**Kick-off: spot welding robot arm**

Our body-shop customers weld car sides and floors on lines where the present robots cannot get round the panel. They want a floor-standing six-axis spot welding robot arm, delivered ready to bolt down with its floor mounting, welding harness and servo welding gun. The controller cabinet exists and is not part of this project. We plan 400 a year.

**Work to be done**
- Payload 80 kg at the tool face, gun included, anywhere within reach.
- Reach 2,236 mm from the base axis to the wrist centre.
- Base: a full circle. Shoulder: at least 160°. Elbow: at least 230°.
- Forearm roll at least ±180°, wrist bend ±100°, tool roll ±160°.
- At least 120°/s on the three arm axes and 200°/s on the three wrist axes.
- Load moments of 350 N m about the forearm and wrist-bend axes, and 170 N m about the tool axis.
- Repeatability ±0.1 mm.
- Gun: 3,000 N lasting squeeze, 80 mm opening, 10 kA with the current on for 7% of the time.

**What it connects to**
- Tool face to ISO 9409-1-80-6-M8, so that other guns fit.
- Electrode caps to ISO 5821, 16 × 20 mm.
- 200 V three-phase, 4.5 kW average for the motors.
- Cooling water at 3 bar.
- Concrete floor. The mounting and base may take 1.1 × 1.0 m, before plugs.

**Conditions and limits**
- Three shifts, in weld spatter. Hoses must not hang where a panel can catch them.
- Mass 745 kg, with gun and floor mounting.
- Works cost aim: €32,000, without the controller. We have no budget for large permanent tools.

Processes and suppliers are open. Tell me early if a target cannot be met.

**Design reasoning**

## What the brief loads hardest

The worst case is the arm stretched level with 80 kg at the gun's centre of mass. I estimate 3,770 N m at the shoulder (J2) and about 1,590 N m at the elbow (J3). Every kilogram beyond the elbow counts twice, so the metal there has to be light.

The links follow from the reach. The shoulder stands 320 mm ahead of the base axis, the lower arm is 870 mm long, and the wrist centre lies 1,025 mm ahead of the elbow and 210 mm above it: 320 + 870 + √(1,025² + 210²) = 2,236 mm.

## Where the motors and lines go

| Choice | Taken | Alternative | Why it loses |
|---|---|---|---|
| Elbow drive | Motor and reducer at the elbow | Parallel link from the shoulder | A link passes a dead point within 180°; we need 230°. The price is 32 kg × 9.81 × 0.87 m = 273 N m at J2 |
| Wrist drives | Three motors behind the elbow, shafts through the forearm | J5 and J6 motors at the wrist | 11 kg × 9.81 × 1.025 m = 111 N m more on J3, which will have only 1,737 − 1,590 = 147 N m to spare with its new reducer |
| Base drive | Hollow reducer, motor 130 mm off the axis | Motor on the axis | The robot's own leads would have to loop round the outside, in the spatter |
| Lines at the forearm | Carrier rolling in a closed drum | Open slack loop | One turn at 96 mm radius winds up 603 mm of line, which would hang among the panels |
| Large links | Sand castings | Welded boxes | At 400 a year a pattern costs little per piece; a weldment needs fitting, welding and stress relief every time |

The lower arm stands on one side only and steps outward, so that the forearm and its drum can fold past it.

## Torque at each axis

Lasting motor torque, with 80% efficiency assumed:

| Axis | Motor × ratio × 0.8 | Reducer rating | Full speed |
|---|---|---|---|
| J1 | 19 × 140 × 0.8 = 2,128 N m | 1,960 N m | 170°/s |
| J2 | 28.4 × 171 × 0.8 = 3,885 N m | 4,900 N m | 140°/s |
| J3 | 12.7 × 145 × 0.8 = 1,473 N m | 1,560 N m | 160°/s |
| J4 | 5.4 × 99 × 0.8 = 428 N m | 490 N m | 230°/s |
| J5 | 5.4 × 98.9 × 0.8 = 427 N m | 412 N m | 230°/s |
| J6 | 5.4 × 65.3 × 0.8 = 282 N m | 245 N m | 350°/s |

J1's motor would give only 19 × 171 × 0.8 = 2,600 N m at the shoulder, so J2 gets a larger one. J3 falls short of its 1,590 N m; the check returns to this. All motors stay under 4,000 rpm. The tightest is J2: 140 / 6 × 171 = 3,990 rpm. J6, which also has to make up for J4 and J5, reaches about 3,940 rpm when all three run at full speed.

I choose cycloidal reducers whose own main bearings carry each joint. That saves a separate bearing set and keeps lost motion small for the ±0.1 mm.

## Three drives through one forearm

The J4 motor turns a hollow gear shaft. Inside it runs a 45 mm tube for J5, and inside that a 25 mm shaft for J6. In the wrist, nested mitre gears turn both drives sideways, and two spur pairs carry them to the J5 axis. The J6 drive goes on through the hollow J5 reducer.

Each spur pair has 0.2 mm of backlash and binds if its centres close by 0.27 mm. Fits and seats may take 0.15 and growth in hardening 0.1. So the motor plate's spigot and its three motor registers are cut in one set-up, and flanks are honed after the quench.

## Iron below, aluminium beyond the elbow

At the lower arm's waist the hollow section is about 196 × 104 mm with 11 mm walls. J2's peak of 8,200 N m, taken undiminished, gives 8.2 × 10⁶ / 2.75 × 10⁵ mm³ ≈ 30 MPa in bending, or 33 MPa with the J2 ratio of 192 that the check asks for; the fatigue limit of notched ductile iron is about 120 MPa. Stiffness and casting thickness set that wall, not strength.

| Pieces | Material | Process, and what it asks |
|---|---|---|
| Base, J1 motor seat | Cast iron | Sand casting; 1° to 5° draft on most walls, about 3 mm on machined faces |
| Turning head, lower arm | Ductile iron | Cored sand casting; windows hold the arm's core |
| Elbow casing, forearm, wrist castings, conduit spool | Aluminium A356 | Sand casting; the forearm wall thickens toward its riser |
| Spur gears, J4 gear shaft | 16MnCr5 | Turn, hob, case-harden, grind bores and journals |
| Drive and wrist shafts | 42CrMo4 | Turn, grind the seats |
| Bearing cartridges, tool flange | C45 | Turn, then drill |
| Floor plate, arm covers, sheet brackets | S235 or 6061 | Laser-cut; no press tools |
| Drum shells | DC01, 1.5 mm | Laser-cut, flange, roll |
| Carrier guide | HDPE | Injection moulding; the one moulded piece, its two halves from one tool |
| Gun frame and cylinder | 6061 | Mill or laser-cut |
| Fixed gun arm | 7075-T6 | Mill |
| Moving arm, holders, shanks, bus bar | Copper | Mill, turn or saw |

Motors, reducers, mitre gears, bearings, seals, ball screw, transformer and connectors are bought.

## Stops that allow a full circle

A fixed stop on J1 would cost its own width in travel. Instead a pin under the head swings a lever between two buffers, which leaves ±180°. J2 and J3 have lugs with polyurethane buffers.

The buffers are meant for each drive's peak torque, not for a crash. With about 1,000 kg m² stretched out, J1 carries ½ × 1,000 × 2.97² = 4.4 kJ at full speed, and a pad takes 0.1 to 0.3 kJ. The controller has to brake first. The stops must not be counted on to bound a safeguarded space. A runaway arm could still hit someone, so each arm axis needs stops that halt it from full speed and load unaided; their stroke and the force on the castings are to be worked out.

## The gun

A 0.9 kW motor drives a ball screw of 10 mm lead: 2π × 5.4 × 0.9 / 0.010 = 3,050 N. The push rod lies in line with the electrodes, and two guide rods keep the moving arm from turning. New caps open 93 mm. Laminate sheets, bushes and glass-epoxy dowels keep the weld current out of the frame. There is no equalising slide: the robot shifts the gun as it closes, which saves mass and cost.

## Leads, hoses and the twist

Four robot leads rise through a 60 mm liner in J1. Two clamps keep the twist in the 0.6 m of lead between them: 180° / 0.6 m = 300° per metre, for leads made for 360°. The loom branches in boxes on the head and at the elbow.

The weld lead, gun lead and two hoses run outside without a joint. They make a slack loop round J1, climb the lower arm and enter the drum, where the carrier rolls in a U as the forearm turns. Water couplings stand on an open wing of the connector plate, so no water enters the base.

## Assembly and service

1. Anchor the floor plate; dowel and bolt the base to it.
2. Fit the J1 reducer, then lower the head, whose cable tube enters the floor seal.
3. Add the J1 drive, J2 reducer, lower arm and J2 motor.
4. Bolt on the elbow casing, then the forearm, shafts and rear motors, and the drum's guide, first shell and front ring.
5. Build the wrist on the bench and slide it on to the shafts.
6. Lay the carrier in the drum and close it, fit the gun, lay the loom and the rest of the harness, grease, and set zero with a two-pin gauge across each joint.

The gun comes off its spool by four M12 screws. Back-up cells sit behind a small door and are changed one at a time.

## Check against the brief

| Target | Verdict |
|---|---|
| 80 kg anywhere in reach | **Missed** at full level stretch: J3 needs about 1,590 N m; its reducer is rated 1,560 and its motor gives 1,473. J3 must get a larger reducer, with ratio 171 and rated for what its motor then gives: 12.7 × 171 × 0.8 = 1,737 N m at up to 140°/s. The elbow grows heavier with it and J2 has only 3% in hand, so J2 must get ratio 192: 28.4 × 192 × 0.8 = 4,362 N m at up to 125°/s. J3's 9% in hand rests on estimates, to be checked with the arm's parts weighed. With the gun held level the wrist limits the load too, as below |
| Reach 2,236 mm | Met |
| Base 360°, shoulder 160°, elbow 230° | Met by the joints: 360°, 180°, 260°; the harness loops are to be tested at both ends |
| Wrist ranges | Met by the joints: ±205°, ±120°, ±180°; the conduit is to be tested at both ends |
| Speeds | Met by ratio: 125°/s, with J2's new ratio, and 230°/s at the slowest |
| Wrist moments 350 / 170 N m | The wrist is rated 392 / 196 N m, which its motors and reducers can give; the gears between them are to be tested. 80 kg may sit 392 / (80 × 9.81) = 0.50 m from the J5 axis. I estimate the gun's own centre at 0.55 m, and a load centred there is limited to 72 kg; 80 kg would need 432 N m, beyond J4 and J5. Will the buyer accept that, having asked for 350? |
| Repeatability ±0.1 mm | To be tested |
| Squeeze 3,000 N, opening 80 mm | Opening met: 93 mm. Squeeze to be tested: 3,050 N leaves only 50 N for friction in bushes and scrapers. The screw needs a 5 mm lead: 2π × 5.4 × 0.9 / 0.005 = 6,100 N, at half the closing speed |
| 10 kA at 7% | Transformer rated 12 kA; heating to be tested |
| Tool face, caps | Met: six M8 on an 80 mm circle, 100 mm spigot, 50 mm bore; caps 16 × 20 mm |
| 200 V, 4.5 kW average | Voltage met; power to be tested |
| Water at 3 bar | Flow to be tested |
| Floor space 1.1 × 1.0 m | Met: 0.95 × 0.84 m |
| Concrete floor | Not shown: six bonded M20 anchors hold the plate; their pull at J2's peak torque, and the slab that it needs, are to be worked out before release |
| Three shifts, spatter | Lines enclosed at the forearm, but bare where they loop at the elbow and on the gun; the robot's own trunk lead is bare from head to elbow, and so are the leads to its motors. A sheet cover at the elbow and spatter-proof sleeves on the gun, trunk and motor leads must shield them; life to be tested |
| Lines clear of panels | Drum and clamps serve it; the slack loops at the base, shoulder, elbow and wrist, and the hoses along the gun's arms, are to be tested |
| 745 kg | **Missed**: estimated 834 kg, 12% over |
| €32,000 | Not costed; castings, bought parts and assembly must be priced before release. Sand patterns, laser-cut sheet and bought drives serve it. The carrier guide's mould, for halves of 318 × 235 mm, is a permanent tool: the buyer must agree to its price, or the guide be made without one |

The iron head and arm carry extra mass for their stiffness, but 89 kg must still come off, and with it what the J3 reducer, arm stops and line covers add. Windows cut in the floor plate, which weighs about 155 kg, come first, as far as it stays stiff enough under the arm's pull; what they leave over goes to the buyer as a question. Until J3 is proved on a duty cycle, long holds at full stretch need a reduced load. Honing the gears is an outside step, and short edges where cuts run out into cast skin need dressing by hand.

Not yet in the model below:

- Holding up its release: J2 ratio, J3 reducer and its seats in the castings, arm stops, gun screw, line covers, and the floor plate with the buyer's answer on mass.
- Also holding it up: the sums for the floor anchors and slab, the costing, and the buyer's answers on the carrier guide's mould and on the wrist load; if the last is no, J4 and J5 need stronger drives.

design.py (build123d, millimetres) builds the pieces and their assembly, and ends with product, the parts list, where each made piece names the folder of its shop programs. Its other words: bodies: what moves as one, the first standing still; joins: how the copies of a body hold; joints: a tree, each at 0 in the pose drawn; stops: copies that meet at the end of a range; couples: gears, screws, belts and cables; followers: pushed along until they touch; cables: drawn only; order: each copy with the way it comes from, and how far; show: about six seconds of the product at work; stands: false if it is held, hung or bolted down; mounted: what a wall, door or bench holds; pushed: stays until it is moved on; yearly: how many are made in a year; spec: the ratings, loads, sizes and flows of such a product; drives: what moves each axis; tools: tool points with their payload; tolerances: datums, sizes and fits that matter, by piece. Part 1 of 5:

FILE: design.py
"""Six-axis spot welding robot, 80 kg payload, 2236 mm reach, with its floor plate, welding harness and servo C gun.

Each link is drawn in its own frame: x forward, y to the robot's left, z up, as it stands with the lower arm upright and the forearm level.
"""
from collections import namedtuple
from functools import cache, partial
from math import acos, atan2, cos, degrees, hypot, pi, radians, sin, sqrt, tan

from build123d import *


X, Y, Z = Vector(1, 0, 0), Vector(0, 1, 0), Vector(0, 0, 1)
ON, UNDER = (Align.CENTER, Align.CENTER, Align.MIN), (Align.CENTER, Align.CENTER, Align.MAX)

# ---------------------------------------------------------------- Axes
PLATE_T = 25
SHOULDER = (320, 540)  # J2 ahead of J1, and above the mounting face
LOWER_ARM = 870
ELBOW_OFFSET = 210
FOREARM = 1025
FLANGE = 175  # wrist centre to tool face
POSE = {"J1": -40, "J2": -31, "J3": -3, "J4": 0, "J5": 118, "J6": 0}
# J3 has its 260 degrees against the lower arm, and stops before the forearm meets the head; with J2, the forearm points from 170 under level to 90 over it and beyond.
RANGE = {"J1": (-180, 180), "J2": (-60, 120), "J3": (-80, 180), "J4": (-205, 205), "J5": (-120, 120), "J6": (-180, 180)}
SPEED = {"J1": 170, "J2": 140, "J3": 160, "J4": 230, "J5": 230, "J6": 350}
PAYLOAD = 80

BASE = Pos(0, 0, PLATE_T) * Rot(0, 0, 180 - POSE["J1"])
HEAD = BASE * Rot(0, 0, POSE["J1"])
ARM = HEAD * Pos(SHOULDER[0], 0, SHOULDER[1]) * Rot(0, POSE["J2"], 0)
CASING = ARM * Pos(0, 0, LOWER_ARM) * Rot(0, -POSE["J3"], 0)
BARREL = CASING * Pos(0, 0, ELBOW_OFFSET)  # on the casing, in line with the forearm
FORE = BARREL * Rot(POSE["J4"], 0, 0)
HOUSING = FORE * Pos(FOREARM, 0, 0)  # on the forearm, at the wrist centre
WRIST = HOUSING * Rot(0, POSE["J5"], 0)
TOOL = WRIST * Rot(POSE["J6"], 0, 0)

# ---------------------------------------------------------------- Shop sizes
DRAFT = 2
STOCK = 3  # on cast faces that are machined
LEAD_IN, EDGE_BREAK = 0.5, 0.3  # on a fit; on a cut edge that a hand meets
O_LEAD, O_LEAD_ANGLE = 2.5, 30  # the cone that an O-ring enters by
PILOT_PLAY, SLIP, TIGHT = 0.04, 0.025, 0.012  # off a spigot; off a shaft under a keyed hub; interference at a bearing's turning ring
THIN_TIGHT, HUB_TIGHT = 0.01, 0.025  # interference at both rings of a thin bearing, which its C4 clearance allows for; under a pressed hub or pin
CLOSE_PLAY = 0.02  # off a spigot that sets a pair of gears
FLOAT_PLAY = 0.012  # the least play of a G7 seat, in which a floating bearing's outer ring slides
PITCH = {3: 0.5, 4: 0.7, 5: 0.8, 6: 1, 8: 1.25, 10: 1.5, 12: 1.75, 16: 2, 20: 2.5}
CLEAR = {3: 3.4, 4: 4.5, 5: 5.5, 6: 6.6, 8: 9, 10: 11, 12: 13.5, 16: 17.5, 20: 22}
SINK = {5: 10, 6: 11, 8: 15, 10: 17.5, 12: 20}  # counterbores for cap screws


def circle(pcd, count, start=0, centre=(0, 0)):
    return [polar(pcd / 2, start + 360 * k / count, centre) for k in range(count)]


def polar(radius, angle, centre=(0, 0)):
    return centre[0] + radius * cos(radians(angle)), centre[1] + radius * sin(radians(angle))


def grid(firsts, seconds):
    return [(a, b) for a in firsts for b in seconds]


# ---------------------------------------------------------------- Drives
# A reducer's output face is its z = 0; its flange lies between the two depths, and its screws go in from the output side.
Reducer = namedtuple("Reducer", "ratio rated length body_d flange_d flange pcd count screw out_d recess out_holes bore kg dowel")
J1_REDUCER = Reducer(35, 1960, 110, 298, 350, (45, 70), 324, 16, 12, 270, 5, {12: [polar(122, side + 11.5 * (k - 3.5)) for side in (100, 260) for k in range(8)]}, 130, 54, (122, 0))
J2_REDUCER = Reducer(171, 4900, 125, 280, 325, (35, 60), 303, 16, 12, 245, 5, {12: circle(200, 18)}, 52, 57, polar(100, 10))
J3_REDUCER = Reducer(145, 1560, 108, 198, 238, (36, 58), 218, 16, 10, 170, 5, {12: circle(140, 12), 10: circle(90, 6)}, 44, 21, polar(70, 15))
J4_REDUCER = Reducer(33, 490, 88, 184, 222, (35, 53), 203, 12, 8, 164, 5, {8: circle(146, 12, 15)}, 76, 14, (73, 0))
J5_REDUCER = Reducer(53, 412, 50, 130, 160, (14, 26), 145, 12, 6, 104, 3, {8: [polar(40, side + a) for side in (0, 180) for a in range(36, 145, 27)]}, 45, 4.2, (-40, 0))
J6_REDUCER = Reducer(35, 245, 55, 106, 133, (23, 35), 120, 12, 6, 90, 3, {10: [polar(36, a) for a in (60, 120, 240, 300)]}, 26, 3.8, (0, 22))
REDUCER_PILOT = 20

# A motor's flange face is its z = 0, and its shaft points to -z. Lengths: flange, stator's end, brake's end, encoder's end.
Motor = namedtuple("Motor", "kw torque brake square pilot pcd screw shaft reach key tap rotor lengths kg plug")
J1_MOTOR = Motor(3.0, 19, 24, 180, 114.3, 200, 12, 35, 55, 10, 8, 96, (18, 138, 186, 222), 19, "Large power plug")
J2_MOTOR = J1_MOTOR._replace(kw=4.4, torque=28.4, brake=43, rotor=104, lengths=(18, 170, 218, 250), kg=25)
J3_MOTOR = Motor(2.0, 12.7, 20, 130, 110, 145, 8, 28, 50, 8, 8, 72, (12, 135, 180, 215), 11, "Large power plug")
SMALL_MOTOR = Motor(0.9, 5.4, 8, 100, 80, 115, 6, 19, 40, 6, 6, 54, (10, 105, 140, 168), 5.5, "Power plug")
PLUGS = {"Large power plug": (40, 1.5, 14, "70 A"), "Power plug": (23, 1, 12, "30 A"), "Encoder plug": (17, 1, 10, "for signals")}  # thread, pitch, length, rating
SHAFT_SHOULDER = 5  # ahead of a motor's flange face

Teeth = namedtuple("Teeth", "module count start end")
# A spur pair binds when its centres close by 0.27; fits and seats take 0.15 of that at most, and growth in the quench 0.1.
# No machine here finishes hard teeth: after the quench a gear works hones the flanks back to size, to ISO 1328 grade 7 about the ground bore
BACKLASH, MITRE_BACKLASH = 0.1, 0.05  # off the teeth of each gear
J1_TEETH = (26, 104)
J4_TEETH = (24, 72)
SHAFT_TEETH = (40, 56)  # J5 and J6, at the elbow
SIDE_TEETH = (72, 96)  # J5 and J6, in the wrist
J1_MODULE, MODULE = 2, 1.5
J1_MOTOR_AT = (-J1_MODULE * sum(J1_TEETH) / 2, 0)
WRIST_MOTORS_AT = {joint: polar(MODULE * sum(J4_TEETH) / 2, angle) for joint, angle in (("J4", 90), ("J5", -40), ("J6", -140))}
CROSS = (-MODULE * sum(SIDE_TEETH) / 2, 0)  # the wrist's cross shafts, behind J5
FRONT_BEARING = 27  # of a J6 shaft, in the large mitre gear round it, close behind its own
Mitre = namedtuple("Mitre", "module count face bore key hub back shim seat", defaults=(None,))  # shim: its outside; seat: diameter and floor of a bearing's
LARGE_MITRE = Mitre(2, 30, 10, 28, 3, 44, 47, 40, (32 - THIN_TIGHT, FRONT_BEARING + 9))
SMALL_MITRE, NOSE_MITRE = Mitre(2, 20, 8, 12, 4, 24, 25, 18), Mitre(2, 24, 10, 12, 4, 30, 28, 18)
MITRE_SHIM = 0.5  # behind each mitre gear, picked to the measured mounting distance

# A hard stop is a lug with a buffer on each flank, which an ear squeezes face on. It bears the drive's peak torque; from full speed the controller brakes the axis before it.
Stop = namedtuple("Stop", "radius y half width way")  # the buffers' circle and level; half the lug; a buffer's width; the way that the lug points
BUFFER_L, BUFFER_T, BUFFER_PLATE, BUFFER_SCREWS = 50, 20, 4, (-14, 14)
STOP_PAST = 1.5  # degrees past the range

# ---------------------------------------------------------------- Features
# "way" points out of the metal. A level is measured along that axis, and a spot on the other two, in the order x, y, z.
Holes = namedtuple("Holes", "way points d depth thread pitch ream counter tip", defaults=(0, 0, False, None, 180))
Seat = namedtuple("Seat", "way point d depth cored fit o_ring through", defaults=(False, False))
Flat = namedtuple("Flat", "way point size stock cored walled")


def point(way, level, spot=(0, 0)):
    a, b = spot
    return Vector(level, a, b) if way.X else Vector(a, level, b) if way.Y else Vector(a, b, level)


def facing(way, origin=(0, 0, 0)):
    return Plane(origin, x_dir=Y if abs(way.X) > 0.9999 else X if abs(way.X) < 0.001 else Z, z_dir=way)


def at(way, level, spot=(0, 0)):
    return facing(way, point(way, level, spot)).location


def drilled(way, level, spots, d, depth, counter=None):
    return Holes(way, [point(way, level, s) for s in spots], d, depth, counter=counter)


def pointed(holes, angle=118):
    """Holes that are drawn with their drill's point."""
    return holes._replace(tip=angle)


def reamed(way, level, spots, d, depth):
    return drilled(way, level, spots, d, depth)._replace(ream=True)


def tapped(way, level, spots, size, thread, depth=None, pitch=None):
    """Tapped holes, drilled three pitches deeper unless a depth is given."""
    pitch = pitch or PITCH[size]
    return Holes(way, [point(way, level, s) for s in spots], size, depth or thread + 3 * pitch, thread, pitch)


def grease_ports(way, level, spots, depth):
    return tapped(way, level, spots, 10, min(10, depth), depth, pitch=1)


def seat(way, level, spot, d, depth, cored=0, fit=True):
    """A round seat with a flat floor; one that fits has a lead-in."""
    return Seat(way, point(way, level, spot), d, depth, cored, fit)


def reducer_seat(way, level, spot, reducer, cored, depth=REDUCER_PILOT + 2):
    return seat(way, level, spot, reducer.body_d, depth, cored)._replace(o_ring=True)


def motor_register(way, level, spot, d, depth):
    """A seat that is bored right through from the gears' side, in one set-up with theirs, and is entered at its far end."""
    return seat(way, level, spot, d, depth)._replace(through=True)


def dowel_holes(way, level, *spots):
    return reamed(way, level, spots, 8, 11)


def zero_hole(way, level, spot):
    """One of the two holes across a joint that take the two-pin mastering gauge when the axis stands at zero"""
    return pointed(reamed(way, level, [spot], 5, 7))


def flat(way, level, spot, size, stock=STOCK, cored=0, walled=False):
    """A milled face, round or oblong."""
    return Flat(way, point(way, level, spot), size, stock, cored, walled)


def case_spots(reducer, centre=(0, 0)):
    return circle(reducer.pcd, reducer.count, 180 / reducer.count, centre)


def motor_spots(motor, centre=(0, 0)):
    return circle(motor.pcd, 4, 45, centre)


def moved(spots, by):
    return [(a + by[0], b + by[1]) for a, b in spots]


def outline(corners):
    """A sketch through corners (x, y) or (x, y, radius)."""
    area = sum(a[0] * b[1] - b[0] * a[1] for a, b in zip(corners, [*corners[1:], corners[0]]))
    with BuildSketch(mode=Mode.PRIVATE) as sketch:
        Polygon(*[c[:2] for c in (corners if area > 0 else corners[::-1])], align=None)
        for x, y, *radius in corners:
            if radius and radius[0]:
                fillet(sketch.vertices().sort_by_distance((x, y, 0))[0], radius[0])
    return sketch.sketch


def oblong(x0, x1, y0, y1, radius=0):
    return [(x0, y0, radius), (x1, y0, radius), (x1, y1, radius), (x0, y1, radius)]


def spun(profile, place=Location()):
    """The solid that a profile of (radius, height) sweeps about the z of a place."""
    return place * Solid.revolve(Plane.XZ * outline(profile).face(), 360, Axis.Z)


def about_y(profile, spot=(0, 0)):
    return spun(profile, at(Y, 0, spot))


def about_x(profile, spot=(0, 0)):
    return spun(profile, at(X, 0, spot))


def side_view(corners, y=0):
    return Plane.XZ.offset(-y) * outline(corners)


def cutter(cut):
    """The metal that one feature takes away: above its own z = 0 for a flat, below it for a seat or a hole."""
    if isinstance(cut, Flat):
        if isinstance(cut.size, tuple):
            w, h = cut.size
            return Solid.extrude(outline(oblong(-w / 2, w / 2, -h / 2, h / 2, 11)).face(), Z * (cut.stock + 1))
        return Solid.make_cylinder(cut.size / 2, cut.stock + 1)
    r = cut.d / 2
    if isinstance(cut, Seat):
        wide, deep = (O_LEAD * tan(radians(O_LEAD_ANGLE)), O_LEAD) if cut.o_ring else (LEAD_IN, LEAD_IN)
        mouth = [(r + wide, 0), (r, -deep)] if cut.fit else [(r, 0)]
        end = [(r, LEAD_IN - cut.depth), (r + LEAD_IN, -cut.depth)] if cut.through else [(r, -cut.depth)]
        return spun([(0, 0), *mouth, *end, (0, -cut.depth)])
    mouth = [(cut.counter[0] / 2, 0), (cut.counter[0] / 2, -cut.counter[1]), (r, -cut.counter[1])] if cut.counter else [(r, 0)]
    core = r - cut.pitch / 2
    end = [(r, -cut.thread), (core, -cut.thread), (core, -cut.depth)] if 0 < cut.thread < cut.depth else [(r, -cut.depth)]
    return spun([(0, 0), *mouth, *end, (0, -cut.depth - core * tan(radians(90 - cut.tip / 2)))])


def machine(cuts):
    """Cuts faces, seats and holes into the part that is being built."""
    for cut in cuts:
        tool = cutter(cut)
        add([facing(cut.way, p).location * tool for p in (cut.points if isinstance(cut, Holes) else [cut.point])], mode=Mode.SUBTRACT)


def blend(part, radius):
    """Rounds the seam that the last feature has left on a part."""
    fillet(part.edges(Select.NEW), radius)


def section(half, y0, y1, radius, parting=0):
    """A rounded box section whose two flanks lean in from the parting."""
    low, high = (half - abs(y - parting) * tan(radians(DRAFT)) for y in (y0, y1))
    return outline([(half, parting), (high, y1, radius), (-high, y1, radius), (-half, parting), (-low, y0, radius), (low, y0, radius)])


def lug(stop, root, tip, inner):
    """A stop's lug, between two levels."""
    grown = abs(stop.y - root) * tan(radians(DRAFT))
    face = side_view(oblong(-stop.half - grown, stop.half + grown, inner, stop.radius + BUFFER_L / 2 + 3, 5), root)
    return extrude(face, abs(tip - root), dir=stop.way, taper=DRAFT, mode=Mode.PRIVATE)


def ears(stop, centre, ends, parting, foot):
    """The outlines, at the parting, of the two ears that a lug meets; ends: its angles from upright toward the front; foot: an ear's two corners in the hub."""
    face, outer = stop.half + BUFFER_T - abs(stop.y - parting) * tan(radians(DRAFT)), stop.radius + BUFFER_L / 2 + 4
    corners = [(face, foot[0], 5), (face, outer, 5), (face + 22, outer, 12), (*foot[1], 5)]
    return [Pos(centre[0], 0, centre[1]) * Rot(0, end + side * STOP_PAST, 0) * side_view([(side * x, z, r) for x, z, r in corners], parting) for side, end in zip((-1, 1), ends)]


def buffer_holes(stop):
    """The tapped holes in a lug's two drafted flanks."""
    return [Holes(X * side * cos(radians(DRAFT)) + stop.way * sin(radians(DRAFT)), [Vector(side * stop.half, stop.y, stop.radius + z) for z in BUFFER_SCREWS], 6, 15, 12, PITCH[6]) for side in (-1, 1)]


# ---------------------------------------------------------------- Base
FOOT, FOOT_T = 455, 30
FOOT_SPOTS = grid((-192.5, 192.5), (-142, 142)) + grid((-142, 142), (-192.5, 192.5))
FOOT_DOWELS = [(0, -212), (0, 212)]
BASE_H, BASE_CORED = 185, 144
BASE_FLOOR, FLOOR_CORED = 134, 40  # the floor of the J1 grease room, and the radius of its hole
BOX_REAR, BOX_H, BOX_HALF = -380, 215, 118  # the connector housing
BOX_WINDOW = (85, 18, 195)  # half width, sill, lintel
J1_FACE = BASE_H + J1_REDUCER.flange[1]
LEVER_PIVOT, LEVER_HALF, LEVER_T, LEVER_SWING = (-320, 0), 13, 32, 16.3
STOP_BLOCKS = [Pos(*LEVER_PIVOT, BOX_H) * Rot(0, 0, side * LEVER_SWING) * Pos(83, side * (LEVER_HALF + BUFFER_T)) * Rot(0, 0, 90 - 90 * side) for side in (-1, 1)]
BLOCK_SPOTS, BLOCK_DOWEL = grid((-14, 14), [24]), (0, 34)
FOOT_HOLES = drilled(Z, FOOT_T + 2, FOOT_SPOTS, CLEAR[20], FOOT_T + 2, counter=(40, 4))
# For two transport brackets with fork pockets. The robot travels without its gun and folded, J2 at -60 and J3 at -80, with its weight between these threads
LIFTING_HOLES = tapped(Z, FOOT_T + 2, grid((-100, 100), (-205, 205)), 16, FOOT_T + 2, FOOT_T + 2)._replace(counter=(36, 4))
J1_CASE_HOLES = tapped(Z, BASE_H, case_spots(J1_REDUCER), 12, 24)
PANEL_SPOTS = grid((-100, 100), (30, 110, 190))
PANEL_HOLES = tapped(-X, BOX_REAR, PANEL_SPOTS, 6, 11)
PIVOT_HOLE = tapped(Z, BOX_H, [LEVER_PIVOT], 12, 18, 18)
BLOCK_HOLES = tapped(Z, BOX_H, [tuple((block * Pos(*spot)).position)[:2] for block in STOP_BLOCKS for spot in BLOCK_SPOTS], 12, 18, 18)
BLOCK_DOWEL_HOLES = reamed(Z, BOX_H, [tuple((block * Pos(*BLOCK_DOWEL)).position)[:2] for block in STOP_BLOCKS], 12, 18)
SHELF_SPOTS = grid((-342, -312), (58, 88))
SHELF_HOLES = tapped(Z, BOX_H, SHELF_SPOTS, 8, 18, 18)
BASE_EARTH = tapped(Z, BOX_H, [(-369, 92)], 6, 10)
J1_DRAIN = grease_ports(X, 187, [(0, BASE_FLOOR + 6)], 45)
BASE_DRILLED = [LIFTING_HOLES, J1_DRAIN, zero_hole(-Y, -184, (0, 170))]
BASE_CUTS = [
    flat(-Z, 0, (-78, 0), (640, 480), cored=350), reamed(-Z, 0, FOOT_DOWELS, 12, FOOT_T),
    flat(Z, BOX_H, (-262, 0), (250, 240)), flat(Z, BASE_H, (0, 0), 368, cored=286, walled=True),
    reducer_seat(Z, BASE_H, (0, 0), J1_REDUCER, 286), seat(Z, BASE_FLOOR, (0, 0), 90, 10, 2 * FLOOR_CORED),
    J1_CASE_HOLES, FOOT_HOLES, PIVOT_HOLE, BLOCK_HOLES, BLOCK_DOWEL_HOLES, SHELF_HOLES, BASE_EARTH,
    flat(-X, BOX_REAR, (0, 108), (260, 250), 6), PANEL_HOLES,
    flat(-X, BOX_REAR + 2, (0, 17), (186, 24), 2, walled=True)]  # clears the tips of the connectors' lower screws


@cache
def base_casting():
    with BuildPart() as casting:
        bottom = Plane.XY.offset(-STOCK)
        extrude(bottom * outline(oblong(-FOOT / 2, FOOT / 2, -FOOT / 2, FOOT / 2, 55)), FOOT_T + STOCK, taper=DRAFT)
        fillet(casting.edges().group_by(Axis.Z)[-1], 6)
        add(spun([(0, 20), (208, 20), (208, FOOT_T), (195, FOOT_T, 10), (182, BASE_H + STOCK), (0, BASE_H + STOCK)]))
        for angle in range(45, 360, 90):  # a rib to each corner
            loft([Rot(0, 0, angle) * Pos(0, 0, z) * outline(oblong(172, tip, -half, half, 7)) for z, tip, half in ((25, 268, 14), (176, 189, 9))])
            blend(casting, 5)
        extrude(bottom * outline(oblong(BOX_REAR - 5.8, -120, -BOX_HALF, BOX_HALF, 16)), BOX_H + 2 * STOCK, taper=1.1)
        blend(casting, 6)
        add(spun([(0, BASE_H + STOCK), (186, BASE_H + STOCK), (188, BOX_H + 10), (0, BOX_H + 10)]), mode=Mode.SUBTRACT)
    return casting.part


@cache
def base_core():
    """The grease room under the reducer, the cable room under its floor and the connector housing, with their prints"""
    half, sill, lintel = BOX_WINDOW
    with BuildPart() as core:
        room = Plane.XY.offset(-STOCK) * outline(oblong(BOX_REAR + 18, -150, 14 - BOX_HALF, BOX_HALF - 14, 16))
        extrude(room, BOX_H - 18 + STOCK, taper=1.5)
        add(Solid.make_cylinder(200, BOX_H, Plane.XY.offset(-STOCK)), mode=Mode.SUBTRACT)
        fillet(core.edges().group_by(Axis.Z)[-1], 4)
        extrude(room, 37, dir=-Z, taper=5)
        add(spun([(0, -42), (178, -42), (182, -STOCK), (173, BASE_FLOOR - 14, 10), (72, BASE_FLOOR - 12, 10), (60, BASE_FLOOR - 17, 10), (FLOOR_CORED, BASE_FLOOR - 17),
                  (FLOOR_CORED, BASE_FLOOR), (BASE_CORED, BASE_FLOOR, 3), (BASE_CORED, BASE_H + STOCK), (140, 225), (0, 225)]))
        extrude(Plane.YZ.offset(-220) * outline(oblong(-70, 70, 22, 105, 15)), 80)
        extrude(Plane.YZ.offset(BOX_REAR - 15) * outline(oblong(-half, half, sill, lintel, 10)), 45)
    return core.part


def make_base():
    with BuildPart() as base:
        add(base_casting())
        add(base_core(), mode=Mode.SUBTRACT)
        machine(BASE_CUTS + BASE_DRILLED)
    return base.part


# ---------------------------------------------------------------- Turning head
PLATFORM_R, PLATFORM_Z, HEAD_TOP = 232, J1_FACE - J1_REDUCER.recess, 320
GEAR_ROOF, J1_SEAT_STEP = 294, 5
CENTRE_SEAT_D = 115 + FLOAT_PLAY  # for the centre gear's floating 6818 bearing
J1_FLOAT = 1  # room over and under the outer ring of the input gear's bearing: the motor alone locates that gear
RING_R, RECESS_R, RING_LEFT = 178, 142, 85
J2_SEAT, J2_MOTOR_FACE = -60, 40
J2_ROOM, J2_RING_D, J2_RING_SEAT = 10, 120, 32  # the floor of the reducer's room; the seal ring in it, and its shoulder
J2_FACE = J2_SEAT - J2_REDUCER.flange[1]
J2_STOP = Stop(202, -89, 25, 50, Y)
WEB = [(52, 262), (52, 400, 60), (150, 590), (400, 560), (425, 402), (226, 262)]
WEB_POCKETS = [[(84, 335, 14), (220, 335, 12), (220, 382, 20), (162, 440, 20), (84, 440, 14)], [(101, 464, 7), (146, 464, 7), (136, 528, 6)]]
WEB_HOLLOW = [(149, 292, 8), (246, 292, 12), (326, 348, 5), (322, 359, 4), (236, 374, 8), (236, 320, 10), (149, 320, 8)]
HEAD_BOX_AT, HEAD_BOX_Z = (0, 184), 274
STOP_PIN_AT, STOP_PIN = (208, 0), (25, 65)
J1_OUT_HOLES = drilled(Z, HEAD_TOP + 7, J1_REDUCER.out_holes[12], CLEAR[12], HEAD_TOP + 7 - J1_FACE, counter=(SINK[12], 36))
J1_MOTOR_HOLES = tapped(Z, HEAD_TOP, motor_spots(J1_MOTOR, J1_MOTOR_AT), 12, 21, 27)
SMALL_BOX_LUGS = [(68, 22), (-68, -22)]
HEAD_BOX_HOLES = tapped(Z, HEAD_BOX_Z, moved(SMALL_BOX_LUGS, HEAD_BOX_AT), 6, 12)
J1_GREASE = grease_ports(Z, HEAD_TOP + 5, grid([0], (-82, 82)), 32)
J2_CASE_HOLES = tapped(-Y, J2_SEAT, case_spots(J2_REDUCER, SHOULDER), 12, 24)
J2_MOTOR_HOLES = tapped(Y, J2_MOTOR_FACE, motor_spots(J2_MOTOR, SHOULDER), 12, 20, 23.5)
J2_GREASE = grease_ports(Y, J2_MOTOR_FACE, [polar(116, 90, SHOULDER)], 30)
WEB_LEFT, STAY_SPOTS = 72, [(70, 355), (120, 452)]
STAY_HOLES = tapped(Y, WEB_LEFT, STAY_SPOTS, 8, 14)
J2_REGISTERS = reducer_seat(-Y, J2_SEAT, SHOULDER, J2_REDUCER, 268), motor_register(-Y, J2_RING_SEAT, SHOULDER, J2_MOTOR.pilot, J2_MOTOR_FACE - J2_RING_SEAT)  # ground true to each other
HEAD_CUTS = [
    flat(-Z, PLATFORM_Z, (0, 0), 2 * PLATFORM_R + 10, 6, cored=216), seat(-Z, PLATFORM_Z, (0, 0), J1_REDUCER.out_d, J1_REDUCER.recess, 216),
    seat(-Z, GEAR_ROOF, (0, 0), CENTRE_SEAT_D, 14.5, 66),
    reamed(-Z, PLATFORM_Z, [STOP_PIN_AT], STOP_PIN[0] - 0.03, 33), dowel_holes(-Z, J1_FACE, J1_REDUCER.dowel),
    zero_hole(-Y, -PLATFORM_R, (0, 261)), zero_hole(X, SHOULDER[0] + RING_R - 1, (-35, SHOULDER[1])),
    flat(Z, HEAD_TOP, J1_MOTOR_AT, (190, 190), 7, walled=True), flat(Z, HEAD_TOP, (0, 0), 92, 7, cored=62, walled=True),
    seat(Z, HEAD_TOP, (0, 0), 76, 13, 62), seat(Z, HEAD_TOP, J1_MOTOR_AT, 124, J1_SEAT_STEP + J1_FLOAT, 102),
    flat(Z, HEAD_BOX_Z, (0, 198), (164, 90), 14, walled=True), J1_OUT_HOLES, J1_MOTOR_HOLES, HEAD_BOX_HOLES, J1_GREASE,
    flat(-Y, J2_SEAT, SHOULDER, 2 * RING_R + 2, cored=268, walled=True), J2_REGISTERS[0], J2_CASE_HOLES,
    seat(-Y, J2_ROOM, SHOULDER, J2_RING_D, J2_RING_SEAT - J2_ROOM), J2_REGISTERS[1],
    flat(Y, J2_MOTOR_FACE, SHOULDER, 262, walled=True), J2_MOTOR_HOLES, J2_GREASE, STAY_HOLES]


@cache
def head_casting():
    with BuildPart() as casting:
        extrude(side_view(WEB), WEB_LEFT, dir=Y, taper=DRAFT)
        extrude(side_view(WEB), 52, dir=-Y, taper=DRAFT)
        fillet([e for side in (0, -1) for e in casting.edges().group_by(Axis.Y)[side]], 6)
        for pocket in WEB_POCKETS:
            for way in (Y, -Y):
                extrude(side_view(pocket, 12 * way.Y), 62, dir=way, taper=-DRAFT, mode=Mode.SUBTRACT)
                fillet(casting.edges(Select.LAST).group_by(Axis((0, 0, 0), way))[0], 4)
        add(spun([(0, 235), (PLATFORM_R, 235), (PLATFORM_R, 278, 8), (146, 287, 6), (143, HEAD_TOP + 1, 6), (0, HEAD_TOP + 7)]))
        pad = [(-219, 0), (-216, 86, 16), (-60, 86), (-60, -86), (-216, -86, 16)]  # under the J1 motor seat
        roof = Solid.extrude(Plane.YZ * outline([(-90, 270), (90, 270), (90, HEAD_TOP + 2), (0, HEAD_TOP + 5), (-90, HEAD_TOP + 2)]).face(), X * -230)
        add(Solid.extrude(outline(pad).face(), Z * 330) & roof)
        extrude(Plane.YZ * outline([(-240, 230), (240, 230), (240, 248.6), (0, 244.2), (-240, 248.6)]), 240, both=True, mode=Mode.SUBTRACT)
        add(about_y([(0, J2_SEAT - STOCK), (RING_R - 2, J2_SEAT - STOCK), (RING_R, 0), (RING_R - 3, RING_LEFT, 14), (0, RING_LEFT)], SHOULDER))
        for ear in ears(J2_STOP, SHOULDER, RANGE["J2"], 0, (158, (112, 122))):
            for way, length in ((-Y, 116), (Y, 8)):
                extrude(ear, length, dir=way, taper=DRAFT)
        add(about_y([(0, J2_SEAT - STOCK), (RING_R + 2, J2_SEAT - STOCK), (RING_R + 4, J2_FACE), (0, J2_FACE)], SHOULDER), mode=Mode.SUBTRACT)
        floor = J2_MOTOR_FACE + STOCK
        add(about_y([(0, floor), (RECESS_R - 2, floor, 8), (RECESS_R, RING_LEFT, 6), (RECESS_R + 10, RING_LEFT), (RECESS_R + 10, 95), (0, 95)], SHOULDER), mode=Mode.SUBTRACT)
    return casting.part


@cache
def head_core():
    """The rooms of the J1 gears and of the J2 reducer, the cable way and a pocket in the web, with their prints"""
    with BuildPart() as core:
        add(spun([(0, 186), (110, 190), (110, GEAR_ROOF, 3), (33, GEAR_ROOF), (33, 368), (0, 370)]))
        add(spun([(0, 262), (56, 262, 3), (56, 300), (51, 305), (51, 368), (0, 370)], Pos(*J1_MOTOR_AT)))  # its lip keeps the input gear's bearing in
        add(about_y([(0, -100), (134, -100), (137, J2_SEAT - STOCK), (135, -24), (152, -20, 6), (152, J2_ROOM, 8), (0, J2_ROOM)], SHOULDER))
        for way, length in ((Y, 108), (-Y, 30)):
            extrude(side_view(WEB_HOLLOW, -52), length, dir=way, taper=1)
    return core.part


def make_turning_head():
    with BuildPart() as head:
        add(head_casting())
        add(head_core(), mode=Mode.SUBTRACT)
        machine(HEAD_CUTS)
    return head.part


# ---------------------------------------------------------------- J1 motor seat
J1_SEAT_H = 85
J1_MOTOR_FACE = HEAD_TOP + J1_SEAT_H
INPUT_SEAT_D, INPUT_SEAT_DEPTH = 110 + FLOAT_PLAY, 27 + J1_FLOAT  # for the input gear's floating 6310 bearing
J1_SEAT_CUTS = [
    flat(Z, J1_SEAT_H, (0, 0), (200, 200)), seat(Z, J1_SEAT_H, (0, 0), J1_MOTOR.pilot, 4, 58), seat(Z, J1_SEAT_H - 4, (0, 0), 72, 20, 58),
    flat(-Z, -J1_SEAT_STEP, (0, 0), (190, 190)), seat(-Z, -J1_SEAT_STEP, (0, 0), INPUT_SEAT_D, INPUT_SEAT_DEPTH, 62),
    seat(-Z, INPUT_SEAT_DEPTH - J1_SEAT_STEP, (0, 0), 80, 4, 62, fit=False),
    drilled(-Z, -J1_SEAT_STEP, motor_spots(J1_MOTOR), CLEAR[12], J1_SEAT_H + J1_SEAT_STEP)]
J1_SEAT_SPIGOT = 124 - PILOT_PLAY


@cache
def j1_seat_casting():
    top = J1_SEAT_H + STOCK
    with BuildPart() as casting:
        extrude(Plane.XY.offset(top) * outline(oblong(-88, 88, -88, 88, 18)), 22 + STOCK, dir=-Z, taper=DRAFT)
        add(spun([(0, -J1_SEAT_STEP - STOCK), (80, -J1_SEAT_STEP - STOCK), (82, J1_SEAT_H - 22, 3), (86, J1_SEAT_H - 22), (86, top - 5), (0, top - 5)]))
        for angle in range(45, 360, 90):  # a column round each screw
            extrude(Rot(0, 0, angle) * Pos(0, 0, J1_SEAT_H - 20) * outline(oblong(60, 115, -16, 16, 15)), J1_SEAT_H - 15 + STOCK, dir=-Z, taper=DRAFT)
        add(spun([(0, -10), (51, -10), (50, 18, 3), (32, 18), (29, top), (0, top)]), mode=Mode.SUBTRACT)
    return casting.part


def make_j1_motor_seat():
    with BuildPart() as motor_seat:
        add(j1_seat_casting())
        machine(J1_SEAT_CUTS)
        r = J1_SEAT_SPIGOT / 2
        add(spun([(r - LEAD_IN, -J1_SEAT_STEP), (120, -J1_SEAT_STEP), (120, 0), (r, 0), (r, LEAD_IN - J1_SEAT_STEP)]), mode=Mode.SUBTRACT)
    return motor_seat.part


# ---------------------------------------------------------------- Lower arm
ARM_PARTING, ARM_OUTSIDE, ARM_PAD = -198, -228, -278
ARM_ROWS = [  # height, half width, outer and inner face
    (50, 158, -223, -126), (125, 147, -232, -126), (200, 128, -246, -129), (275, 108, -258, -141), (350, 100, -265, -151), (425, 98, -269, -158),
    (500, 98, -271, -163), (575, 98, -271, -167), (650, 100, -268, -169), (725, 108, -256, -171), (800, 117, -234, -172), (860, 121, -223, -172)]
SHOULDER_HUB_R, ELBOW_HUB_R = 170, 125
ELBOW = (0, LOWER_ARM)
J3_SEAT, J3_MOTOR_SEAT = -80, 30
J3_FACE = J3_SEAT - J3_REDUCER.flange[1]
J3_STOP, J2_LUG_TIP = Stop(157, -148, 22, 30, -Y), -63  # the front ear is lengthened to the rear one's size, for the buffer's whole face
SHOULDER_WALL, ELBOW_WALL = 28, 16  # under the screw heads
ARM_HUBS = [((0, 0), SHOULDER_HUB_R, J2_FACE, 126, SHOULDER_WALL), (ELBOW, ELBOW_HUB_R, J3_FACE, 94, ELBOW_WALL)]  # centre, radius, reducer face, dish radius, wall
ARM_WINDOWS = (330, 610)  # core windows on the outer face
COVER_SPOTS = grid((-50, 50), (-72, 72))
J2_OUT_HOLES = drilled(-Y, J2_FACE - SHOULDER_WALL, J2_REDUCER.out_holes[12], CLEAR[12], SHOULDER_WALL)
J3_OUT_HOLES = {size: drilled(-Y, J3_FACE - ELBOW_WALL, moved(spots, ELBOW), CLEAR[size], ELBOW_WALL) for size, spots in J3_REDUCER.out_holes.items()}
ARM_COVER_HOLES = tapped(-Y, ARM_PAD, [s for z in ARM_WINDOWS for s in moved(COVER_SPOTS, (0, z))], 6, 12)
ARM_GREASE = [grease_ports(-Y, J2_FACE - SHOULDER_WALL, [(0, 0)], SHOULDER_WALL), grease_ports(-Y, J3_FACE - ELBOW_WALL, [ELBOW], ELBOW_WALL)]
DISH_FLOORS = flat(-Y, J2_FACE - SHOULDER_WALL, (0, 0), 226, walled=True), flat(-Y, J3_FACE - ELBOW_WALL, ELBOW, 164, walled=True)
ARM_CUTS = [
    flat(Y, J2_LUG_TIP, (0, J2_STOP.radius), 80), flat(Y, J2_FACE + 5, (0, 0), 2 * SHOULDER_HUB_R, cored=150, walled=True), seat(Y, J2_FACE + 5, (0, 0), J2_REDUCER.out_d, 5, 150),
    flat(Y, J3_FACE + 5, ELBOW, 2 * ELBOW_HUB_R, walled=True), seat(Y, J3_FACE + 5, ELBOW, J3_REDUCER.out_d, 5), *buffer_holes(J2_STOP),
    dowel_holes(Y, J2_FACE, J2_REDUCER.dowel), dowel_holes(Y, J3_FACE, *moved([J3_REDUCER.dowel], ELBOW)),
    zero_hole(X, SHOULDER_HUB_R - 2, (-135, 0)), zero_hole(-X, 2 - ELBOW_HUB_R, (-148, LOWER_ARM)),
    *[flat(-Y, ARM_PAD, (0, z), (150, 200)) for z in ARM_WINDOWS],
    *DISH_FLOORS, J2_OUT_HOLES, *J3_OUT_HOLES.values(), ARM_COVER_HOLES, *ARM_GREASE]


def arm_dish(centre, radius, floor):
    return about_y([(0, floor), (radius, floor, 10), (radius + 16, -280), (0, -280)], centre)


@cache
def arm_casting():
    with BuildPart() as casting:
        loft([Pos(0, 0, z) * section(half, outer, inner, 22, ARM_PARTING) for z, half, outer, inner in ARM_ROWS])
        for centre, radius, face, dish, wall in ARM_HUBS:
            add(about_y([(0, face + 5 + STOCK), (radius - 3, face + 5 + STOCK), (radius, ARM_PARTING), (radius - 1, ARM_OUTSIDE, 10), (0, ARM_OUTSIDE)], centre))
            blend(casting, 6)
            add(arm_dish(centre, dish, face - wall - STOCK), mode=Mode.SUBTRACT)
        add(about_y([(0, J2_FACE - 3), (76, J2_FACE - 3, 3), (78, J2_FACE + 10), (0, J2_FACE + 10)]), mode=Mode.SUBTRACT)  # grease room
        add(lug(J2_STOP, -140, J2_LUG_TIP + STOCK, 152))
        add(about_y([(0, J2_FACE + 5 + STOCK), (SHOULDER_HUB_R + 2, J2_FACE + 5 + STOCK), (SHOULDER_HUB_R + 5, -50), (0, -50)]), mode=Mode.SUBTRACT)
        for ear in ears(J3_STOP, ELBOW, [-end for end in RANGE["J3"][::-1]], ARM_PARTING, (105, (96, 66))):
            extrude(ear, J3_FACE + 5 + STOCK - ARM_PARTING, dir=Y, taper=DRAFT)
        for z in ARM_WINDOWS:
            extrude(side_view(oblong(-66, 66, z - 88, z + 88, 16), -245), STOCK - 245 - ARM_PAD, dir=-Y, taper=3)
            blend(casting, 5)
    return casting.part


@cache
def arm_core():
    """The hollow of the shank, held through two windows"""
    wall = 11
    with BuildPart() as core:
        loft([Pos(0, 0, z) * section(half - wall, outer + wall, inner - wall, 12, ARM_PARTING) for z, half, outer, inner in ARM_ROWS[1:-1]])
        add([about_y([(0, -300), (dish + 25, -300), (dish + 20, -100), (0, -100)], centre) for centre, _, _, dish, _ in ARM_HUBS], mode=Mode.SUBTRACT)
        extrude(Plane.YZ * outline([(-120, 100), (-153, 100), (-153, 240), (-148, 280), (-120, 280)]), 160, both=True, mode=Mode.SUBTRACT)  # a thicker wall under the lug
        for z in ARM_WINDOWS:
            extrude(side_view(oblong(-38, 38, z - 62, z + 62, 20), -225), 95, dir=-Y, taper=3)
    return core.part


def make_lower_arm():
    with BuildPart() as arm:
        add(arm_casting())
        add(arm_core(), mode=Mode.SUBTRACT)
        machine(ARM_CUTS)
    return arm.part


# ---------------------------------------------------------------- Elbow casing
CASING_REAR, CASING_FRONT, CASING_SIDE = -95, 150, 126
CASING_ROWS = [(-104, 124, 46), (-70, 124, 50), (-20, 121, 72), (40, 119, 84), (100, 120, 80), (159, 122, 72)]  # x, half size, corner radius
LINE = (0, ELBOW_OFFSET)
J4_FACE = CASING_FRONT + J4_REDUCER.flange[1]
J3_LUG_TIP = -165
BULKHEAD = -25  # carries the J4 gear shaft
J3_CASE_HOLES = tapped(-Y, J3_SEAT, case_spots(J3_REDUCER), 10, 21)
J3_MOTOR_HOLES = tapped(Y, J3_MOTOR_SEAT, motor_spots(J3_MOTOR), 8, 18)
J3_GREASE = grease_ports(Y, 25, [(0, -96)], 26)
J4_REDUCER_GREASE = [grease_ports(-Y, -120.5, [(90, ELBOW_OFFSET)], 16), grease_ports(Z, ELBOW_OFFSET + 120, [(30, 0)], 16)]  # inlet and outlet
CASING_DRILLED = [*J4_REDUCER_GREASE, *buffer_holes(J3_STOP), zero_hole(-X, 2 - ELBOW_HUB_R, (-62, 0)), zero_hole(-Y, -121, (135, ELBOW_OFFSET))]
J4_CASE_HOLES = tapped(X, CASING_FRONT, case_spots(J4_REDUCER, LINE), 8, 20)
DRUM_SPOTS = circle(244, 4, 45)
DRUM_HOLES = tapped(X, CASING_FRONT, moved(DRUM_SPOTS, LINE), 6, 14)
MOTOR_PLATE_SPOTS = grid((-113, 113), (-52, 52)) + grid((-62, 62), (-111, 111))
MOTOR_PLATE_REGISTER, MOTOR_PLATE_SPIGOT, MOTOR_PLATE_DOWEL = 230, 4, (92, 92)  # diameter and height
J3_REGISTER = 90  # takes the J3 seat plate
MOTOR_PLATE_HOLES = tapped(-X, CASING_REAR, moved(MOTOR_PLATE_SPOTS, LINE), 8, 17)
BRACKET_SPOTS = grid((-10, 124), (180, 240))
BRACKET_HOLES = tapped(Y, CASING_SIDE, BRACKET_SPOTS, 6, 13)
CASING_CUTS = [
    flat(-X, CASING_REAR, LINE, (270, 256), 6, cored=210), seat(-X, CASING_REAR, LINE, MOTOR_PLATE_REGISTER, MOTOR_PLATE_SPIGOT + 1, 210), seat(-X, BULKHEAD, LINE, 90, 17, 80),
    MOTOR_PLATE_HOLES, dowel_holes(-X, CASING_REAR, *moved([MOTOR_PLATE_DOWEL], LINE)),
    flat(X, CASING_FRONT, LINE, (270, 270), 6, cored=172), reducer_seat(X, CASING_FRONT, LINE, J4_REDUCER, 176), J4_CASE_HOLES, DRUM_HOLES,
    flat(-Y, J3_SEAT, (0, 0), 254, 34, cored=186, walled=True),
    reducer_seat(-Y, J3_SEAT, (0, 0), J3_REDUCER, 186), motor_register(-Y, 8, (0, 0), J3_REGISTER, J3_MOTOR_SEAT - 8), J3_CASE_HOLES,
    flat(Y, CASING_SIDE, (57, ELBOW_OFFSET), (180, 110)), flat(Y, J3_MOTOR_SEAT, (0, 0), 172, walled=True), J3_MOTOR_HOLES, J3_GREASE, BRACKET_HOLES]


def ridge(level, way, half):
    """Trims a cast end that stands across the parting y = 0, so that it has draft and stock."""
    top = level + way * (STOCK + half * tan(radians(1.2)))
    corners = [(top, 0), (level + way * STOCK, half), (level + way * 30, half), (level + way * 30, -half), (level + way * STOCK, -half)]
    return Solid.extrude(Pos(0, 0, -400) * outline(corners).face(), Z * 800)


@cache
def casing_casting():
    neck = [(-88, 150), (-88, 40), (0, -60), (92, -78), (147, 15, 40), (147, 150)]
    with BuildPart() as casting:
        loft([Plane((x, 0, ELBOW_OFFSET), x_dir=-Z, z_dir=X) * section(half, -half, half, radius) for x, half, radius in CASING_ROWS])
        add([ridge(CASING_REAR, -1, 130), ridge(CASING_FRONT, 1, 130)], mode=Mode.SUBTRACT)
        extrude(side_view(neck), 20, dir=Y, taper=DRAFT)
        extrude(side_view(neck), 72, dir=-Y, taper=DRAFT)
        boss = J3_MOTOR_SEAT + STOCK
        add(about_y([(0, J3_SEAT - STOCK), (ELBOW_HUB_R - 3, J3_SEAT - STOCK), (ELBOW_HUB_R, 0), (ELBOW_HUB_R - 1, 25, 12), (86, 25, 3), (85, boss), (0, boss)]))
        add(lug(J3_STOP, -95, J3_LUG_TIP, 128))
        add([about_y([(0, 108), (13, 108), (11, CASING_SIDE + STOCK), (0, CASING_SIDE + STOCK)], spot) for spot in BRACKET_SPOTS])
    return casting.part


@cache
def casing_core():
    """The gear room and the J4 reducer's room with the bulkhead between them, the J3 reducer's room and a pocket in the neck"""
    with BuildPart() as core:
        add(about_x([(0, -154), (107, -150), (107, BULKHEAD, 8), (40, BULKHEAD), (40, 2), (106, 2, 12), (106, 118, 12), (88, 118), (88, 200), (0, 204)], LINE))
        add(about_y([(0, -120), (92, -120), (95, J3_SEAT - STOCK), (93, -46), (102, -42, 4), (102, 0, 8), (60, 4), (45, 10, 6), (0, 10)]))
        extrude(Plane((92, 0, 72), x_dir=-Z, z_dir=X) * section(14, -44, 8, 6), 90)
    return core.part


def make_elbow_casing():
    with BuildPart() as casing:
        add(casing_casting())
        add(casing_core(), mode=Mode.SUBTRACT)
        machine(CASING_CUTS + CASING_DRILLED)
    return casing.part


# ---------------------------------------------------------------- Forearm
CARTRIDGE_D, CARTRIDGE_PCD, CARTRIDGE_FLANGE_D = 66, 78, 90
CARTRIDGE = (50, 84, 94)  # nose, flange's seat and back, from the point where the mitre gears' axes cross
HOUSING_REAR = CROSS[0] - CARTRIDGE[1]
FOREARM_REAR, FOREARM_FRONT = J4_FACE - J4_REDUCER.recess, FOREARM + HOUSING_REAR
FOREARM_FLANGES = ((J4_FACE + 16, 65, 88), (FOREARM_FRONT - 16, 58, 78))  # where the screws bear: x, inner and outer radius
FOREARM_CONE = ((62, J4_FACE + 20), (58, 560))  # in the drum: radius, x
WRIST_SCREW_R, FRONT_SEAL = 67.5, FOREARM_FRONT - 33  # a straight driver passes along the tube
WRIST_SPOTS, WRIST_DOWEL = [polar(WRIST_SCREW_R, 54 + 36 * k) for k in range(8)], (62, 0)
FLANGE_FLATS = 148  # across the front flange, for the jaws that hold it
CLAMPS_AT, CLAMP_PAD, CLAMP_SCREWS = (585, 760), 68, (-30, 30)
J4_OUT_HOLES = drilled(-X, J4_FACE, J4_REDUCER.out_holes[8], CLEAR[8], 16)
CLAMP_HOLES = tapped(Y, CLAMP_PAD, grid(CLAMPS_AT, CLAMP_SCREWS), 6, 14)
FOREARM_CUTS = [
    flat(-X, FOREARM_REAR, (0, 0), 186, 6), seat(-X, FOREARM_REAR, (0, 0), J4_REDUCER.out_d, J4_REDUCER.recess, 54), seat(-X, J4_FACE, (0, 0), 62, 9, 54), J4_OUT_HOLES,
    flat(X, FOREARM_FRONT, (0, 0), 170, 6), seat(X, FOREARM_FRONT, (0, 0), CARTRIDGE_FLANGE_D, 11, 66), seat(X, FOREARM_FRONT - 11, (0, 0), 72, FOREARM_FRONT - 11 - FRONT_SEAL, 66),
    drilled(X, FOREARM_FRONT, WRIST_SPOTS, CLEAR[8], 16), dowel_holes(X, FOREARM_FRONT, WRIST_DOWEL), dowel_holes(-X, J4_FACE, J4_REDUCER.dowel),
    *[flat(Y, CLAMP_PAD, (x, 0), (44, 96), walled=True) for x in CLAMPS_AT], CLAMP_HOLES]
FOREARM_DRILLED = [zero_hole(-Y, -FOREARM_FLANGES[0][2], (J4_FACE + 8, 0))]


@cache
def forearm_casting():
    (rear, _, rear_r), (front, _, front_r) = FOREARM_FLANGES
    with BuildPart() as casting:
        add(about_x([(0, FOREARM_REAR - 8), (rear_r, FOREARM_REAR - 8), (rear_r, rear + 1.5), (*FOREARM_CONE[0], 3), (*FOREARM_CONE[1], 400), (56, 700), (57, 704), (57, 722, 3), (51, 734, 8),
                     (50, front - 4, 3), (front_r, front - 1.5, 3), (front_r, FOREARM_FRONT + 8), (0, FOREARM_FRONT + 8)]))
        add([ridge(FOREARM_REAR, -1, 90), ridge(FOREARM_FRONT, 1, 80)], mode=Mode.SUBTRACT)
        for way in (Y, -Y):
            extrude(side_view(oblong(front - 10, FOREARM_FRONT + 10, -front_r, front_r), way.Y * FLANGE_FLATS / 2), 10, dir=way, mode=Mode.SUBTRACT)
        for x in CLAMPS_AT:
            extrude(side_view(oblong(x - 16, x + 16, -41, 41, 8), 15), CLAMP_PAD + STOCK - 15, dir=Y, taper=DRAFT)
            blend(casting, 5)
    return casting.part

@cache
def forearm_core():
    """The way of the drive shafts. The wall round it thickens toward the rear flange, so that it freezes toward the riser there"""
    return about_x([(0, 128), (27, 130), (27, 222), (48, 226, 8), (46.5, 560, 400), (44.5, 705, 20), (39.5, 735, 20), (39, 765, 8), (33, 780, 8), (33, 880), (0, 882)])


def make_forearm():
    with BuildPart() as forearm:
        add(forearm_casting())
        add(forearm_core(), mode=Mode.SUBTRACT)
        for (x, inner, outer), way in zip(FOREARM_FLANGES, (1, -1)):
            add(about_x(oblong(inner, outer + 2, x, x + 5 * way)), mode=Mode.SUBTRACT)
        machine(FOREARM_CUTS + FOREARM_DRILLED)
    return forearm.part


# ---------------------------------------------------------------- Wrist housing and its side cover
J5_FACE = -42
J5_SEAT = J5_FACE - J5_REDUCER.flange[1]
SIDE_R, SIDE_WALL = (86, 68), 10  # the side case, round J5 and round the cross shafts
SIDE_FLOOR, SIDE_FACE, SIDE_COVER_H, SIDE_COVER_ROOM = -92, -122, 20, 13
NECK_ROWS = [(-198, 52, -54, 52, 48), (-176, 49, -68, 49, 45), (-150, 46, -86, 47, 41), (-126, 45, -90, 45, 38), (-106, 40, -90, 43, 32), (-92, 29, -90, 37, 23), (-84, 15, -90, 26, 12)]  # x, half height, y, y, radius
CARTRIDGE_SPOTS = circle(CARTRIDGE_PCD, 4, 45)
SIDE_SPOTS = [polar(SIDE_R[0] - 5, a) for a in (-98, -49, 0, 49, 98)] + [polar(SIDE_R[1] - 5, a, CROSS) for a in (98, 150, 210, 262)] + grid([-73], (-71.3, 71.3))
WRIST_HOLES = [tapped(-X, HOUSING_REAR, WRIST_SPOTS[:3] + WRIST_SPOTS[5:], 8, 19, 19), pointed(tapped(-X, HOUSING_REAR, WRIST_SPOTS[3:5], 8, 17), 140)]  # two end at the side case
INPUT_CARTRIDGE_HOLES = tapped(-X, HOUSING_REAR, CARTRIDGE_SPOTS, 5, 12)
CROSS_CARTRIDGE_HOLES = tapped(-Y, -CARTRIDGE[1], moved(CARTRIDGE_SPOTS, CROSS), 5, 12)
J5_CASE_HOLES = tapped(Y, J5_SEAT, case_spots(J5_REDUCER), 6, 15)
SIDE_HOLES = tapped(-Y, SIDE_FACE, SIDE_SPOTS, 5, 12)
MITRE_GREASE = grease_ports(Y, 49, grid((CROSS[0] - 30, CROSS[0] - 8), [0]), 16)._replace(counter=(14, 4))  # inlet and outlet
HOUSING_DRILLED = [zero_hole(Z, SIDE_R[0], (0, -80))]
HOUSING_CUTS = [
    flat(-Y, SIDE_FACE, (-54, 0), (290, 184), 6), seat(-Y, SIDE_FLOOR, CROSS, CARTRIDGE_FLANGE_D + 2, 8, 58, fit=False), seat(-Y, -CARTRIDGE[1], CROSS, CARTRIDGE_D, 48, 58),
    CROSS_CARTRIDGE_HOLES, J5_CASE_HOLES, SIDE_HOLES,
    flat(Y, J5_SEAT, (0, 0), 163, 6, cored=122, walled=True), reducer_seat(Y, J5_SEAT, (0, 0), J5_REDUCER, 122, 25), MITRE_GREASE,
    flat(-X, HOUSING_REAR, (0, 0), 170, 6), seat(-X, HOUSING_REAR, (0, 0), CARTRIDGE_D, 48, 58), *WRIST_HOLES, INPUT_CARTRIDGE_HOLES, dowel_holes(-X, HOUSING_REAR, WRIST_DOWEL)]


def side_case(inset=0):
    """The outline of the side case: two arcs and their tangents."""
    front, rear = (r - inset for r in SIDE_R)
    angle = degrees(acos((front - rear) / CROSS[0]))
    with BuildSketch(mode=Mode.PRIVATE) as sketch:
        with BuildLine():
            nose = ThreePointArc(polar(front, -angle), (front, 0), polar(front, angle))
            tail = ThreePointArc(polar(rear, angle, CROSS), polar(rear, 180, CROSS), polar(rear, -angle, CROSS))
            Line(nose @ 1, tail @ 0)
            Line(tail @ 1, nose @ 0)
        make_face()
    return sketch.sketch


@cache
def housing_casting():
    with BuildPart() as casting:
        loft([Plane((x, (y0 + y1) / 2, 0), x_dir=Y, z_dir=X) * section((y1 - y0) / 2, -half, half, radius) for x, half, y0, y1, radius in NECK_ROWS])
        add(Rot(90, 0, 0) * ridge(NECK_ROWS[-1][0] - 4.5, 1, 50), mode=Mode.SUBTRACT)
        drafted = Plane.YZ.offset(-220) * outline([(-64, 0), (-66, 90), (SIDE_FACE - 2, 90), (SIDE_FACE - 5, 0), (SIDE_FACE - 2, -90), (-66, -90)])
        add(Solid.extrude((Plane.XZ.offset(55) * side_case()).face(), Y * -80) & Solid.extrude(drafted.face(), X * 440))
        flange_r = FOREARM_FLANGES[1][2]
        add(about_x([(0, HOUSING_REAR - 8), (flange_r, HOUSING_REAR - 8), (flange_r, HOUSING_REAR + 17, 3), (0, HOUSING_REAR + 25)]))
        add(Rot(90, 0, 0) * ridge(HOUSING_REAR, -1, 80), mode=Mode.SUBTRACT)
    return casting.part


@cache
def housing_core():
    """The mitre gears' chamber, the two cartridge bores, the spur gears' room and the reducer's bore"""
    with BuildPart() as core:
        extrude(Plane.XZ.offset(-SIDE_FLOOR) * side_case(SIDE_WALL), 75)
        fillet(core.edges().group_by(Axis.Y)[-1], 2)
        extrude(Plane.YZ * outline([(-80, 90), (-160, 90), (-164, 0), (-160, -90), (-80, -90)]), 220, both=True, mode=Mode.INTERSECT)
        add(about_y([(0, -100), (61, -100), (61, -34), (0, -30)]))
        add(about_y([(0, -100), (29, -100), (29, -41), (34.5, -39), (34.5, -8, 10), (0, -8)], CROSS))
        add(about_x([(0, -262), (29, -260), (29, CROSS[0] - 41), (35, CROSS[0] - 39), (35, CROSS[0] + 8, 14), (0, CROSS[0] + 8)]))
    return core.part


def make_wrist_housing():
    with BuildPart() as housing:
        add(housing_casting())
        add(housing_core(), mode=Mode.SUBTRACT)
        machine(HOUSING_CUTS + HOUSING_DRILLED)
    return housing.part


SIDE_COVER_BOLTS = drilled(Z, SIDE_COVER_H, SIDE_SPOTS, CLEAR[5], SIDE_COVER_H, counter=(15, SIDE_COVER_H - 16))
SIDE_GREASE = grease_ports(Z, SIDE_COVER_H, [(-100, 45), (20, -55)], 7)
SIDE_COVER_CUTS = [flat(-Z, 0, (-54, 0), (290, 184)), SIDE_COVER_BOLTS, SIDE_GREASE]


@cache
def side_cover_casting():
    with BuildPart() as casting:
        loft([Pos(0, 0, z) * side_case(inset) for z, inset in ((-STOCK, 0), (SIDE_COVER_ROOM, -0.8), (SIDE_COVER_H, -0.5))], ruled=True)
        fillet(casting.edges().group_by(Axis.Z)[-1], 4)
        loft([Pos(0, 0, z) * side_case(inset) for z, inset in ((-2 * STOCK, SIDE_WALL - 1), (SIDE_COVER_ROOM, SIDE_WALL))], mode=Mode.SUBTRACT)
        fillet(casting.edges(Select.LAST).filter_by_position(Axis.Z, SIDE_COVER_ROOM - 1, SIDE_COVER_ROOM + 1), 3)
    return casting.part


def make_wrist_side_cover():
    with BuildPart() as cover:
        add(side_cover_casting())
        machine(SIDE_COVER_CUTS)
    return cover.part


# ---------------------------------------------------------------- Wrist body
BODY_R, BODY_LEFT, BODY_FLOOR = 66, 56, -28
J6_FACE = FLANGE - 20
J6_SEAT = J6_FACE - J6_REDUCER.flange[1]
BODY_BEARING = 30  # of the shaft through J5
NOSE_D, NOSE_FLANGE_D, NOSE_SPOTS = 54, 78, circle(66, 4, 45)
NOSE = (40, 80, 90)  # the J6 input shaft's cartridge: nose, flange's seat and back
NOSE_HOLES = tapped(X, NOSE[1], NOSE_SPOTS, 5, 12)
CAP_SPOTS = circle(118, 6, 30)
J5_OUT_HOLES = drilled(-Y, J5_FACE, J5_REDUCER.out_holes[8], CLEAR[8], BODY_FLOOR - J5_FACE)
CAP_HOLES = tapped(Y, BODY_LEFT, CAP_SPOTS, 5, 12)
J6_CASE_HOLES = tapped(X, J6_SEAT, case_spots(J6_REDUCER), 6, 15)
J6_GREASE = grease_ports(Z, 66, [(NOSE[2] + 2, 0)], 28)._replace(thread=18, counter=(14, 8))  # its outlet is in the tool flange
BODY_DRILLED = [zero_hole(Z, BODY_R - 1, (0, -32)), zero_hole(-Y, -66.5, (J6_SEAT - 8, 0))]
